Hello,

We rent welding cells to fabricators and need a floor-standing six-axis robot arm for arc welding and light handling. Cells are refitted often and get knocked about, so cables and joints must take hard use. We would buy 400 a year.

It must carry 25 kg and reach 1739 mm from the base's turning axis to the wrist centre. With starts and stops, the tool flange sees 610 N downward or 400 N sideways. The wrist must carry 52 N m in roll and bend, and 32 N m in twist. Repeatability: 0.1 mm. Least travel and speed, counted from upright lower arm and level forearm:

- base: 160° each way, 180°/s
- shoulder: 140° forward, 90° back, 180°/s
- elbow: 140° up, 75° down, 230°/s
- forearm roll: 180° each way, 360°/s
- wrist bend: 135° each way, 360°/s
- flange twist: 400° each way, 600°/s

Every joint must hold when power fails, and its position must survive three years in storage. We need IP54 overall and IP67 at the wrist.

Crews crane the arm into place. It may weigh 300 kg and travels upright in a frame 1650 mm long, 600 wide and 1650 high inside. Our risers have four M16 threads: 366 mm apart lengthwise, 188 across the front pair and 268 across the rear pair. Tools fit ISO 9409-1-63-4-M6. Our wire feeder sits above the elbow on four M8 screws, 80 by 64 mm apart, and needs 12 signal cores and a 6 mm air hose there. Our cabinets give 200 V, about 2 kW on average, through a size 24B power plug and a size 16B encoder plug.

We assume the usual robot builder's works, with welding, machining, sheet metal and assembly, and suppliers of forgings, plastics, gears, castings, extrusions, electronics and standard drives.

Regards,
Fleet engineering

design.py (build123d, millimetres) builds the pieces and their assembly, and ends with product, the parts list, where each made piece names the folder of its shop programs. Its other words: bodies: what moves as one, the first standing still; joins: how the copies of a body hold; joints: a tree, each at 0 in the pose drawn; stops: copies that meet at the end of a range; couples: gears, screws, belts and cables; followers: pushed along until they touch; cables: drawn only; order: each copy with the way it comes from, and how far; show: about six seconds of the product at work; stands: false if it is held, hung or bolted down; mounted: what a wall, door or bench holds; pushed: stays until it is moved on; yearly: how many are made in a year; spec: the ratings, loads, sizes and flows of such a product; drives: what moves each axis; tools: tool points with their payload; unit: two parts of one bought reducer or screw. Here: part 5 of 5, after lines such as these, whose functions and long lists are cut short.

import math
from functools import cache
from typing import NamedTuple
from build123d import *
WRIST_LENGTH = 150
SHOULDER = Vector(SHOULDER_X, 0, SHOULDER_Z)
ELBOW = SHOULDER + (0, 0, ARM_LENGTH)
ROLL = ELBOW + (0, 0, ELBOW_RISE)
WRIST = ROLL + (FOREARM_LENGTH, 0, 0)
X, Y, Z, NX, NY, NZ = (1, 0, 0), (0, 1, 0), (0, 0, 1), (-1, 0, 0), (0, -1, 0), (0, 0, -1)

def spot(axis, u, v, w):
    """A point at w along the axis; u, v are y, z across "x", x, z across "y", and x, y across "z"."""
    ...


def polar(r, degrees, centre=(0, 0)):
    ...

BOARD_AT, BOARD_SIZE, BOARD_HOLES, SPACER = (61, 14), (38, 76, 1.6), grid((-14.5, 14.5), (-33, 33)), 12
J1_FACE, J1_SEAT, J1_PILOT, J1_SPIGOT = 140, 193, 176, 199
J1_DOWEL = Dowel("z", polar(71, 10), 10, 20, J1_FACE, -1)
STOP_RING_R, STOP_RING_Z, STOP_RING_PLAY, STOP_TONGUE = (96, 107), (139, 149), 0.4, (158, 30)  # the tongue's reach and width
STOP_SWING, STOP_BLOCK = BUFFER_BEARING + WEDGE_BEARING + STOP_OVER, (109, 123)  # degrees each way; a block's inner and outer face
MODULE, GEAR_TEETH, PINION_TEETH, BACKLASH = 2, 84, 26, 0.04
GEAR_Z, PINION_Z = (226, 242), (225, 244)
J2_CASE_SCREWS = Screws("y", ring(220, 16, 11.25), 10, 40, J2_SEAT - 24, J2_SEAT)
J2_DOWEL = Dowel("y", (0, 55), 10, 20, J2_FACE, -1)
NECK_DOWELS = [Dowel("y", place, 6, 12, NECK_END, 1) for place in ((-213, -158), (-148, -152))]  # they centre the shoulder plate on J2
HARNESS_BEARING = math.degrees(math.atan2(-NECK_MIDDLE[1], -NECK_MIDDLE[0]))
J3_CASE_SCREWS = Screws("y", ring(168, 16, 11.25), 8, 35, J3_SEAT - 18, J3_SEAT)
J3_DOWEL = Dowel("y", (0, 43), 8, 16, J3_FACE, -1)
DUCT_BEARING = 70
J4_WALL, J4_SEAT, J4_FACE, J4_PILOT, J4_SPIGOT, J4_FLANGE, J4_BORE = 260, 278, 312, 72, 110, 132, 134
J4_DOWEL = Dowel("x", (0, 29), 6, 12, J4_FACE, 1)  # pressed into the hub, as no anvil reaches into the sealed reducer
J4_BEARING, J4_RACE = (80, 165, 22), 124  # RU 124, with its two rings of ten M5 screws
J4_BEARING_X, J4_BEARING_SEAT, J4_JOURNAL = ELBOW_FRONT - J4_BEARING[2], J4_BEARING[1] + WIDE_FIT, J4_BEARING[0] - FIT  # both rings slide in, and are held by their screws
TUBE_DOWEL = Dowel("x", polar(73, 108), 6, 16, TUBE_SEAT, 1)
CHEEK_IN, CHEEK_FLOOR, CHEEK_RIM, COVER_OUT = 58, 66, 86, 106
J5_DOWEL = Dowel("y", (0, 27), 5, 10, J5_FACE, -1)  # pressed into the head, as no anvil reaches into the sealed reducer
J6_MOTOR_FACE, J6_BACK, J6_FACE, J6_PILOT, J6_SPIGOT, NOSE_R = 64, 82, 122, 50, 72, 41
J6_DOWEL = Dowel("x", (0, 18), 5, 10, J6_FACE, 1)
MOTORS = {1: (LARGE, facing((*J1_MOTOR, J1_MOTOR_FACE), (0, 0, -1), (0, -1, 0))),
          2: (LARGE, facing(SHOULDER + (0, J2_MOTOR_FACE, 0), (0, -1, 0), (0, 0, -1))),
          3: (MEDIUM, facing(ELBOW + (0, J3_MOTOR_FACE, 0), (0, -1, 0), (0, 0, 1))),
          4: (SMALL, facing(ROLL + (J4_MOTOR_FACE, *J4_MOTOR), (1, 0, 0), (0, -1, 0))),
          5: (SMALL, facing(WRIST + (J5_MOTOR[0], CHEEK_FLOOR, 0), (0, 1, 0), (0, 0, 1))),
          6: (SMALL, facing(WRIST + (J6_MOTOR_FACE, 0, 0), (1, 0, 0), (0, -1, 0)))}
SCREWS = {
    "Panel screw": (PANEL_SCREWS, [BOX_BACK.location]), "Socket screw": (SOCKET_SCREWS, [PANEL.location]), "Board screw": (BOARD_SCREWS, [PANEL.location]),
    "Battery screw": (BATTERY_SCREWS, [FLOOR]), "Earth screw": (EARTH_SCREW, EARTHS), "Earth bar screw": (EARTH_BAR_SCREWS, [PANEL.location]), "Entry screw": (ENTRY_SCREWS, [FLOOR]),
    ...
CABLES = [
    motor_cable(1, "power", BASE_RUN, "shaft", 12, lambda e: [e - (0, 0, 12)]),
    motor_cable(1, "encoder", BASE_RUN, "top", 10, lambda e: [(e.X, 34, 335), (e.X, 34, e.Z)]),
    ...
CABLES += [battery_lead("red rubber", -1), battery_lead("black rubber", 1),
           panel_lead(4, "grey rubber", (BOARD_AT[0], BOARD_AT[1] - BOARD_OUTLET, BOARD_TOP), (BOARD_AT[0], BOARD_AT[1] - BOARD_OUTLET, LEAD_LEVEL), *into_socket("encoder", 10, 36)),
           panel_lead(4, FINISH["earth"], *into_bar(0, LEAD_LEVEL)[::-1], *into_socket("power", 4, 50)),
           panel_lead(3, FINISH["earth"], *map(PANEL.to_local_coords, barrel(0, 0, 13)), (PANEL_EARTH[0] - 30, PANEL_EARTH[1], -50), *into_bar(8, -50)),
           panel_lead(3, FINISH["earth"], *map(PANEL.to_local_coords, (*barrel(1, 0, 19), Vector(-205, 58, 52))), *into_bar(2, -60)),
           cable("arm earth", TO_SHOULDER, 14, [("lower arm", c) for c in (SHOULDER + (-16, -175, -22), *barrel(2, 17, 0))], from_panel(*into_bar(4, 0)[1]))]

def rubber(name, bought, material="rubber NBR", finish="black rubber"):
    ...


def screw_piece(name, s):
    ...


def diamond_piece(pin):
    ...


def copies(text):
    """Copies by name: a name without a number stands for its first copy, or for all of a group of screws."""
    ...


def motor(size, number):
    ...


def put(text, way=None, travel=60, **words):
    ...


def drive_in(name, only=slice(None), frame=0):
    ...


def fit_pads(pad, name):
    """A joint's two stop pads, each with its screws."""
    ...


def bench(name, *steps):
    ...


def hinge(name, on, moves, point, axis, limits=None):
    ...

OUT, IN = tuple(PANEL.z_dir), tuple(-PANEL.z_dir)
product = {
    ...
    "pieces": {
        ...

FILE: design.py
        **rubber("Holder gasket", "flange gasket for the panel holder"), **rubber("Cap O-ring", "O-ring 35 x 2 NBR"),
        "Earth lug": {"bought": "ring terminal M5 for 2.5 mm2", "material": "copper", "finish": "tin"},
        "Board spacer": {"bought": f"STANDOFF M3x{SPACER}"}, "Bracket washer": {"bought": "ISO7089 M6"}, "J5 plate washer": {"bought": "ISO7089 M4"},
        "Pinion washer": {"bought": "washer ISO 7094 size 8, 28 x 3", "material": "steel", "finish": "zinc steel"},
        **{f"J{k} dowel": diamond_piece(p) for k, p in enumerate((J1_DOWEL, J2_DOWEL, J3_DOWEL, J4_DOWEL, J5_DOWEL, J6_DOWEL), 1)},
        "Forearm dowel": {"bought": f"ISO2338 {TUBE_DOWEL.d}x{TUBE_DOWEL.length}"}, "Neck dowel": {"bought": f"ISO2338 {NECK_DOWELS[0].d}x{NECK_DOWELS[0].length}"},
        "Neck diamond dowel": diamond_piece(NECK_DOWELS[1]),
        **{name: screw_piece(name, group) for name, (group, _) in SCREWS.items()}},
    "bodies": {
        "base": copies("Base, J1 carrier"),
        "turret": copies(f"Turret, J1 case, J1 O-ring, J1 case screw, Bearing outer ring-1, Pipe seal, {motor('Large', 1)}, {motor('Large', 2)}, Large motor O-ring-1, Large motor O-ring-2, J1 motor screw, J1 grease plug, "
                         "J2 case, J2 O-ring, J2 case screw, J2 motor screw, J2 grease plug, Stop pad-1, Stop pad-2, J2 pad screw, Shoulder plate, Neck screw, Shoulder cover, Shoulder cover screw, Harness clamp-1, Shoulder clamp screw, "
                         "Clamp insert-1, Turret grommet, Neck grommet, Stop dog, Dog screw, J1 buffer-1, J1 buffer-2, Buffer screw, Cone plug, Neck dowel-1, Neck diamond dowel, Seal track"),
        "stop ring": copies("Stop ring, Stop wedge, Wedge screw"),
        "centre gear": copies("Centre gear, J1 input sleeve, Gear screw, Bearing inner ring-1"),
        "J1 rotor": copies("Large motor rotor-1, Pinion, Pinion washer, Pinion screw"),
        "lower arm": copies("Lower arm, J2 carrier, J2 dowel, J2 carrier screw, Oval plate-1, Oval plate-2, Lower oval screw, Upper oval screw, J3 carrier, J3 dowel, J3 carrier screw, "
                            "J2 face O-ring, J3 face O-ring, Earth lug-3, Earth screw-3, Arm clamp, Clamp insert-3, Arm clamp screw, Shoulder seal, Elbow seal, Lower hub plug, Upper hub plug, Lower tie plug, Upper tie plug, "
                            "Clamp plate, Clamp plate screw, Grease outlet plug"),
        "J2 rotor": copies("Large motor rotor-2, J2 input gear, J2 gear screw"),
        "elbow": copies(f"Elbow housing, J3 case, J3 O-ring, J3 case screw, {motor('Elbow', 1)}, Elbow motor O-ring, J3 motor screw, J3 grease plug, Elbow stop pad-1, Elbow stop pad-2, J3 pad screw, Elbow motor cover, Motor cover screw, "
                        f"Elbow lid, Lid screw, Grommet, Elbow duct, Duct screw, Elbow cover, Elbow cover screw, Harness clamp-2, Duct clamp screw, {motor('Wrist', 1)}, J4 motor screw, J4 motor bracket, Bracket screw, "
                        "Bracket washer-1, Bracket washer-2, J4 belt, J4 circular spline, J4 case screw, Clamp insert-2, Coupler-1, Coupler screw, Signal outlet-2, Air outlet-2, J4 outer ring, J4 outer ring screw"),
        "J3 rotor": copies("Elbow motor rotor, J3 input gear, J3 gear screw"),
        "J4 rotor": copies("Wrist motor rotor-1, Pulley-1, Pulley flange-1, Pulley screw-1"),
        "J4 input": copies("J4 wave generator, J4 pulley, J4 pulley screw"),
        "forearm": copies(f"Forearm tube, J4 flexspline, J4 dowel, J4 hub, J4 sleeve, J4 hub screw, Tube screw, Fork, Fork screw, Drain screw, Fork plate, Fork plate screw, Wrist cover-1, Wrist cover-2, Wrist cover screw, {motor('Wrist', 2)}, "
                          "J5 motor screw, J5 motor plate, J5 plate screw, J5 plate washer-1, J5 plate washer-2, J5 plate washer-3, J5 plate washer-4, J5 belt, J5 circular spline, J5 case screw, Bearing outer ring-2, "
                          "Forearm dowel-1, Forearm dowel-2, Tube grommet, Cheek coupler, Cheek coupler screw, Lead guide, Lead guide screw, J4 inner ring, J4 inner ring screw"),
        "J5 rotor": copies("Wrist motor rotor-2, Pulley-2, Pulley flange-2, Pulley screw-2"),
        "J5 input": copies("J5 wave generator, Pulley-3, Pulley flange-3, Pulley screw-3"),
        "head": copies(f"Wrist head, Wrist seal, J5 flexspline, J5 dowel, J5 output screw, Trunnion, Trunnion screw, Bearing inner ring-2, {motor('Wrist', 3)}, J6 motor screw, J6 motor flange, J6 circular spline, J6 case screw, Nose, Nose seal, Nose screw, "
                       "Trunnion grommet, Lead drum, Lead drum screw, J6 motor O-ring, J6 face O-ring, J6 O-ring"),
        "J6 rotor": copies("Wrist motor rotor-3, J6 wave generator, J6 cam screw"),
        "flange": copies("Tool flange, J6 flexspline, J6 dowel, Flange screw, J6 grease plug")},
    "joins": [*([*copies(pair), "press"] for pair in (
        "Bearing inner ring-1, Centre gear", "Pipe seal, Turret", "Bearing inner ring-2, Trunnion", "Nose seal, Nose", "J4 sleeve, J4 hub", "Shoulder seal, Lower arm", "Elbow seal, Lower arm", "Wrist seal, Wrist head",
        "Grommet, Elbow housing", "Turret grommet, Turret", "Neck grommet, Turret", "Tube grommet, Forearm tube", "Trunnion grommet, Trunnion",
        "Clamp insert-1, Harness clamp-1", "Clamp insert-2, Harness clamp-2", "Clamp insert-3, Arm clamp", "Neck dowel-1, Turret", "Neck diamond dowel, Turret", "Forearm dowel-1, J4 hub", "Forearm dowel-2, Forearm tube",
        "J1 dowel, J1 carrier", "J2 dowel, J2 carrier", "J3 dowel, J3 carrier", "J4 dowel, J4 hub", "J5 dowel, Wrist head", "J6 dowel, J6 flexspline",
        *(f"Board spacer-{k}, Connector plate" for k in (1, 2, 3, 4)))), [*copies("Seal track, Shoulder plate"), "glue"]],
    "joints": [
        hinge("J1", "base", "turret", (0, 0, J1_SEAT), Z, (-180, 180)),
        hinge("stop ring", "base", "stop ring", (0, 0, STOP_RING_Z[0]), Z, (-STOP_SWING, STOP_SWING)),
        hinge("J2", "turret", "lower arm", SHOULDER + (0, J2_CASE_SCREWS.seat, 0), Y, (-105, 155)),
        hinge("J3", "lower arm", "elbow", ELBOW + (0, J3_CASE_SCREWS.seat, 0), NY, (-86, 160)),
        hinge("J4", "elbow", "forearm", ROLL + (J4_BEARING_X + J4_BEARING[2] / 2, 0, 0), X, (-200, 200)),
        hinge("J5", "forearm", "head", WRIST, Y, (-150, 150)),
        hinge("J6", "head", "flange", WRIST + (J6_FACE, 0, 0), X, (-455, 455)),
        hinge("centre gear", "turret", "centre gear", (0, 0, GEAR_Z[0]), Z),
        hinge("J1 rotor", "turret", "J1 rotor", MOTORS[1][1].position, Z),
        hinge("J2 rotor", "turret", "J2 rotor", MOTORS[2][1].position, Y),
        hinge("J3 rotor", "elbow", "J3 rotor", MOTORS[3][1].position, Y),
        hinge("J4 input", "elbow", "J4 input", ROLL + (J4_SEAT, 0, 0), X),
        hinge("J4 rotor", "elbow", "J4 rotor", MOTORS[4][1].position, X),
        hinge("J5 input", "forearm", "J5 input", WRIST + (0, CHEEK_FLOOR, 0), Y),
        hinge("J5 rotor", "forearm", "J5 rotor", MOTORS[5][1].position, Y),
        hinge("J6 rotor", "head", "J6 rotor", MOTORS[6][1].position, X)],
    "stops": [{"joint": "stop ring", "at": side * STOP_SWING, "between": copies("Stop wedge, Base")} for side in (-1, 1)],
    "followers": [{"joint": "stop ring", "between": copies("Stop wedge, J1 buffer-1, J1 buffer-2"), "pushed": True}],

    "couples": [
        {"follows": "centre gear", "drive": "J1", "ratio": -36.75, "between": copies("J1 input sleeve, J1 carrier"), "unit": True},
        {"follows": "J1 rotor", "drive": "centre gear", "ratio": -GEAR_TEETH / PINION_TEETH, "between": copies("Pinion, Centre gear")},
        {"follows": "J2 rotor", "drive": "J2", "ratio": 125.21, "between": copies("J2 input gear, J2 carrier"), "unit": True},
        {"follows": "J3 rotor", "drive": "J3", "ratio": 121, "between": copies("J3 input gear, J3 carrier"), "unit": True},
        {"follows": "J4 input", "drive": "J4", "ratio": -50, "between": copies("J4 wave generator, J4 flexspline"), "unit": True},
        {"follows": "J4 rotor", "drive": "J4 input", "between": copies("Pulley-1, J4 pulley"), "belt": "J4 belt-1"},
        {"follows": "J5 input", "drive": "J5", "ratio": -80, "between": copies("J5 wave generator, J5 flexspline"), "unit": True},
        {"follows": "J5 rotor", "drive": "J5 input", "between": copies("Pulley-2, Pulley-3"), "belt": "J5 belt-1"},
        {"follows": "J6 rotor", "drive": "J6", "ratio": -50, "between": copies("J6 wave generator, J6 flexspline"), "unit": True}],
    # motor torque x ratio x 0.8 (strain wave 0.7), or the reducer's own rating where that is less; the amplifier holds the peak of J2 to what the bearings of J1 bear
    "drives": [{"joint": joint, "by": [f"{size} motor stator-{k}", f"{size} motor rotor-{k}"], "rated": rated, "peak": peak, "speed": speed, "brake": True} for joint, size, k, rated, peak, speed in (
        ("J1", "Large", 1, 1170, 2940, 210), ("J2", "Large", 2, 1430, 3400, 210), ("J3", "Elbow", 1, 600, 1500, 265),
        ("J4", "Wrist", 1, 70, 210, 420), ("J5", "Wrist", 2, 70, 178, 420), ("J6", "Wrist", 3, 33, 73, 720))],
    "tools": [{"on": "Tool flange-1", "at": list(WRIST + (WRIST_LENGTH, 0, 0)), "payload_kg": 25}],
    "cables": CABLES,
    "order": [
        bench("pipe", put("Cable pipe"), put("Pipe O-ring", in_place="opened")),
        bench("J1 drive", put("J1 carrier, J1 case, J1 input sleeve"), put("J1 O-ring", in_place="opened"), put("J1 dowel", NZ, 20), put("@pipe", NZ, 160), drive_in("Pipe screw"),
              put("Centre gear", Z, 70), drive_in("Gear screw"), put("Bearing inner ring-1, Bearing outer ring-1", Z, 40)),
        bench("dog", put("Stop dog"), *fit_pads("J1 buffer", "Buffer screw")), bench("stop", put("Stop ring"), put("Stop wedge", Z, 20), drive_in("Wedge screw")),
        bench("turret", put("Turret"), drive_in("Cone plug"), put("Neck dowel-1, Neck diamond dowel", NY, 20), put("Pipe seal", NZ, 130), put("@J1 drive", NZ, 150), drive_in("J1 case screw"),
              put("@dog", NZ, 100), drive_in("Dog screw"), put("Turret grommet", Z, 20)),
        put("Base"), put("Cable entry", NX, 220), drive_in("Entry screw"), put("Earth lug-2", NX, 220), drive_in("Earth screw", slice(1, 2), 1), put("Signal outlet-1, Air outlet-1", Y, 30),
        drive_in("Well plug"), put("@stop", Z, 70), put("Port O-ring", Z, 70), put("@turret", Z, 80), drive_in("J1 carrier screw"), drive_in("Base grease plug"),
        put("Stop hatch", Y, 30), drive_in("Hatch screw"), put("Holder gasket", Y, 20), put("Battery holder", Y, 50), drive_in("Battery screw"),
        bench("J1 motor", put(f"{motor('Large', 1)}, Large motor rotor-1"), put("Large motor O-ring-1", in_place="opened"), put("Pinion", NZ, 50), put("Pinion washer", NZ, 20), drive_in("Pinion screw")),
        put("@J1 motor", Z, 360), drive_in("J1 motor screw"), drive_in("J1 grease plug"),
        bench("J2 reducer", put("J2 case, J2 carrier"), put("J2 O-ring", in_place="opened"), put("J2 dowel", NY, 20)),
        put("@J2 reducer", NY, 220), drive_in("J2 case screw"), drive_in("J2 grease plug"),
        bench("J2 motor", put(f"{motor('Large', 2)}, Large motor rotor-2"), put("Large motor O-ring-2", in_place="opened"), put("J2 input gear", NY, 50), drive_in("J2 gear screw")),
        put("@J2 motor", Y, 280), drive_in("J2 motor screw"), *fit_pads("Stop pad", "J2 pad screw"),
        bench("arm", put("Lower arm"), *map(drive_in, ("Lower hub plug", "Upper hub plug", "Lower tie plug", "Upper tie plug")), *(drive_in("Grease outlet plug", slice(k, k + 1), k) for k in (0, 1)),
              put("J2 face O-ring", Y, 60), put("J3 face O-ring", Y, 50), put("Earth lug-3", NY, 110), drive_in("Earth screw", slice(2, 3), 2)),
        put("@arm", NY, 200), drive_in("J2 carrier screw"), put("Oval plate-1, Oval plate-2", NY, 70), drive_in("Lower oval screw"), drive_in("Upper oval screw"),
        bench("J3 reducer", put("J3 case, J3 carrier"), put("J3 O-ring", in_place="opened"), put("J3 dowel", NY, 20)),
        bench("J3 motor", put(f"{motor('Elbow', 1)}, Elbow motor rotor"), put("Elbow motor O-ring", in_place="opened"), put("J3 input gear", NY, 50), drive_in("J3 gear screw")),
        bench("J4 reducer", put("J4 circular spline, J4 flexspline, J4 wave generator"), put("J4 pulley", NX, 30), drive_in("J4 pulley screw")),
        bench("J4 motor", put("J4 motor bracket"), put(f"{motor('Wrist', 1)}, Wrist motor rotor-1", NX, 100), drive_in("J4 motor screw"), put("Pulley-1", X, 30), put("Pulley flange-1", X, 20), drive_in("Pulley screw", slice(0, 1))),
        bench("hub", put("J4 hub"), put("J4 dowel", NX, 20), put("J4 sleeve", X, 140), put("Forearm dowel-1", X, 20)),
        bench("elbow", put("Elbow housing"), put("@J3 reducer", NY, 90), drive_in("J3 case screw"), *fit_pads("Elbow stop pad", "J3 pad screw"), drive_in("J3 grease plug"),
              put("@J3 motor", Y, 150), drive_in("J3 motor screw"), put("@J4 reducer", X, 110), drive_in("J4 case screw"), put("@J4 motor", Y, 110),
              put("J4 belt", in_place="wound"), put("Bracket washer-1, Bracket washer-2", Y, 20), drive_in("Bracket screw"),
              put("J4 inner ring, J4 outer ring", X, 40), drive_in("J4 outer ring screw"), put("@hub", X, 130), drive_in("J4 inner ring screw"), drive_in("J4 hub screw"),
              put("Coupler-1", Y, 30), drive_in("Coupler screw"), put("Signal outlet-2, Air outlet-2", Y, 30)),
        put("@elbow", Y, 250), drive_in("J3 carrier screw"), put("Shoulder seal", NY, 20), put("Elbow seal", NY, 20),
        put("Forearm tube", X, 40), drive_in("Tube screw"), put("Forearm dowel-2", X, 20), put("Tube grommet", X, 20), put("Fork", X, 30), drive_in("Fork screw"), drive_in("Drain screw"),
        bench("J5 motor", put("J5 motor plate"), put(f"{motor('Wrist', 2)}, Wrist motor rotor-2", NY, 50), drive_in("J5 motor screw"), put("Pulley-2", Y, 30), put("Pulley flange-2", Y, 20), drive_in("Pulley screw", slice(1, 2), 1)),
        put("@J5 motor", Y, 170), put("J5 plate washer-1, J5 plate washer-2, J5 plate washer-3, J5 plate washer-4", Y, 30), drive_in("J5 plate screw"), put("Fork plate", X, 240), drive_in("Fork plate screw"),
        bench("head", put("Wrist head"), put("J5 dowel", Y, 30), put("Wrist seal", NY, 20)),
        put("@head", path=[[0, 1, 0], [160, 0, 0]]), put("J5 circular spline, J5 flexspline, J5 wave generator", Y, 70), drive_in("J5 case screw"), drive_in("J5 output screw"),
        bench("trunnion", put("Trunnion"), put("Bearing inner ring-2, Bearing outer ring-2", Y, 30)), put("@trunnion", NY, 50), drive_in("Trunnion screw"),
        put("Pulley-3", Y, 30), put("J5 belt", in_place="wound"), put("Pulley flange-3", Y, 20), drive_in("Pulley screw", slice(2, 3), 2),
        bench("J6 motor", put(f"{motor('Wrist', 3)}, Wrist motor rotor-3"), put("J6 wave generator", X, 40), drive_in("J6 cam screw")),
        bench("J6 reducer", put("J6 circular spline, J6 flexspline"), put("J6 O-ring", in_place="opened"), put("J6 face O-ring", NX, 20), put("J6 dowel", X, 30), drive_in("J6 grease plug")),
        bench("J6 drive", put("Nose"), put("@J6 reducer", NX, 50), put("Nose seal", X, 20), put("J6 motor flange", NX, 20), drive_in("J6 case screw"),
              put("J6 motor O-ring", NX, 20), put("@J6 motor", NX, 60), drive_in("J6 motor screw")),
        put("@J6 drive", X, 170), drive_in("Nose screw"), put("Tool flange", X, 30), drive_in("Flange screw"),
        put("Trunnion grommet", NY, 30), put("Cheek coupler", NY, 30), drive_in("Cheek coupler screw"), put("Lead guide", NY, 30), drive_in("Lead guide screw"), put("Lead drum", NY, 40), drive_in("Lead drum screw"),
        bench("arm clamp", put("Arm clamp"), put("Clamp insert-3", Z, 20), put("Clamp plate", Y, 20), drive_in("Arm clamp screw")), put("@arm clamp", Y, 70), drive_in("Clamp plate screw"),
        bench("shoulder plate", put("Shoulder plate"), put("Seal track", Y, 20)),
        bench("shoulder clamp", put("Harness clamp-1"), put("Clamp insert-1", spot("y", *polar(1, HARNESS_BEARING), 0), 20)),
        bench("duct clamp", put("Harness clamp-2"), put("Clamp insert-2", spot("y", *polar(1, DUCT_BEARING), 0), 20)),
        put("Neck grommet", NY, 30), put("@shoulder plate", NY, 30), drive_in("Neck screw"), put("@shoulder clamp", NY, 30), drive_in("Shoulder clamp screw"),
        put("Grommet", NY, 30), put("Elbow duct", NY, 160), drive_in("Duct screw"), put("@duct clamp", NY, 30), drive_in("Duct clamp screw"),
        bench("panel", put("Connector plate"), put("Board spacer-1, Board spacer-2, Board spacer-3, Board spacer-4", OUT, 20), put("Power socket gasket, Encoder socket gasket", OUT, 20),
              put("Power socket, Encoder socket", OUT, 40), drive_in("Socket screw"), put("Earth bar", IN, 30), drive_in("Earth bar screw"),
              put("Battery board", IN, 30), drive_in("Board screw"), put("Earth lug", IN, 30), drive_in("Earth screw", slice(0, 1))),
        put("Panel gasket", OUT, 20), put("@panel", OUT, 60), drive_in("Panel screw"), put("Battery", Y, 70), put("Cap O-ring", Y, 20), put("Battery cap, Cap contact", Y, 20),
        put("Base tray", NZ, 70), drive_in("Tray screw"),
        put("Shoulder cover", NY, 60), drive_in("Shoulder cover screw"), put("Elbow cover", NY, 50), drive_in("Elbow cover screw"),
        put("Elbow motor cover", Y, 150), drive_in("Motor cover screw"), put("Elbow lid", Y, 180), drive_in("Lid screw"),
        put("Wrist cover-1", Y, 30), drive_in("Wrist cover screw", slice(0, 8)), put("Wrist cover-2", NY, 30), drive_in("Wrist cover screw", slice(8, 16), 1)],
    "show": [{"move": {"J1": -45, "J2": 12, "J3": -5, "J4": 25, "J5": 70}, "seconds": 1.2},
             {"move": {"J1": -35, "J2": 38, "J3": 2, "J4": 15, "J5": 55, "J6": -230}, "seconds": 1},
             {"move": {"J1": 0, "J2": 24, "J3": -16, "J4": 0, "J5": 50, "J6": 0}, "seconds": 1.2, "steady": True},
             {"move": {"J1": 35, "J2": 38, "J3": 2, "J4": -15, "J5": 55, "J6": 230}, "seconds": 1.2, "steady": True},
             {"move": {"J1": 45, "J2": -15, "J3": 20, "J4": -90, "J5": -85, "J6": 90}, "seconds": 1},
             {"move": {"J1": 0, "J2": 0, "J3": 0, "J4": 0, "J5": 0, "J6": 0}, "seconds": 1}],
    "stands": False, "mounted": ["Base-1"],
    "spec": {"grams": 250000, "volts": 200, "watts": 2000, "ip": 54, "mates": [["Tool flange-1", "PCD 63"]],
             # the payload with what speeding up adds to it, downward and sideways, and the wrist's rated moments
             "loads": [*({"on": "Tool flange-1", "newtons": force, "way": list(way), "at": list(WRIST + (WRIST_LENGTH, 0, 0))} for force, way in ((610, NZ), (400, Y))),
                       *({"joint": joint, "newton_metres": moment} for joint, moment in (("J4", 52), ("J5", 52), ("J6", 32)))]},
}
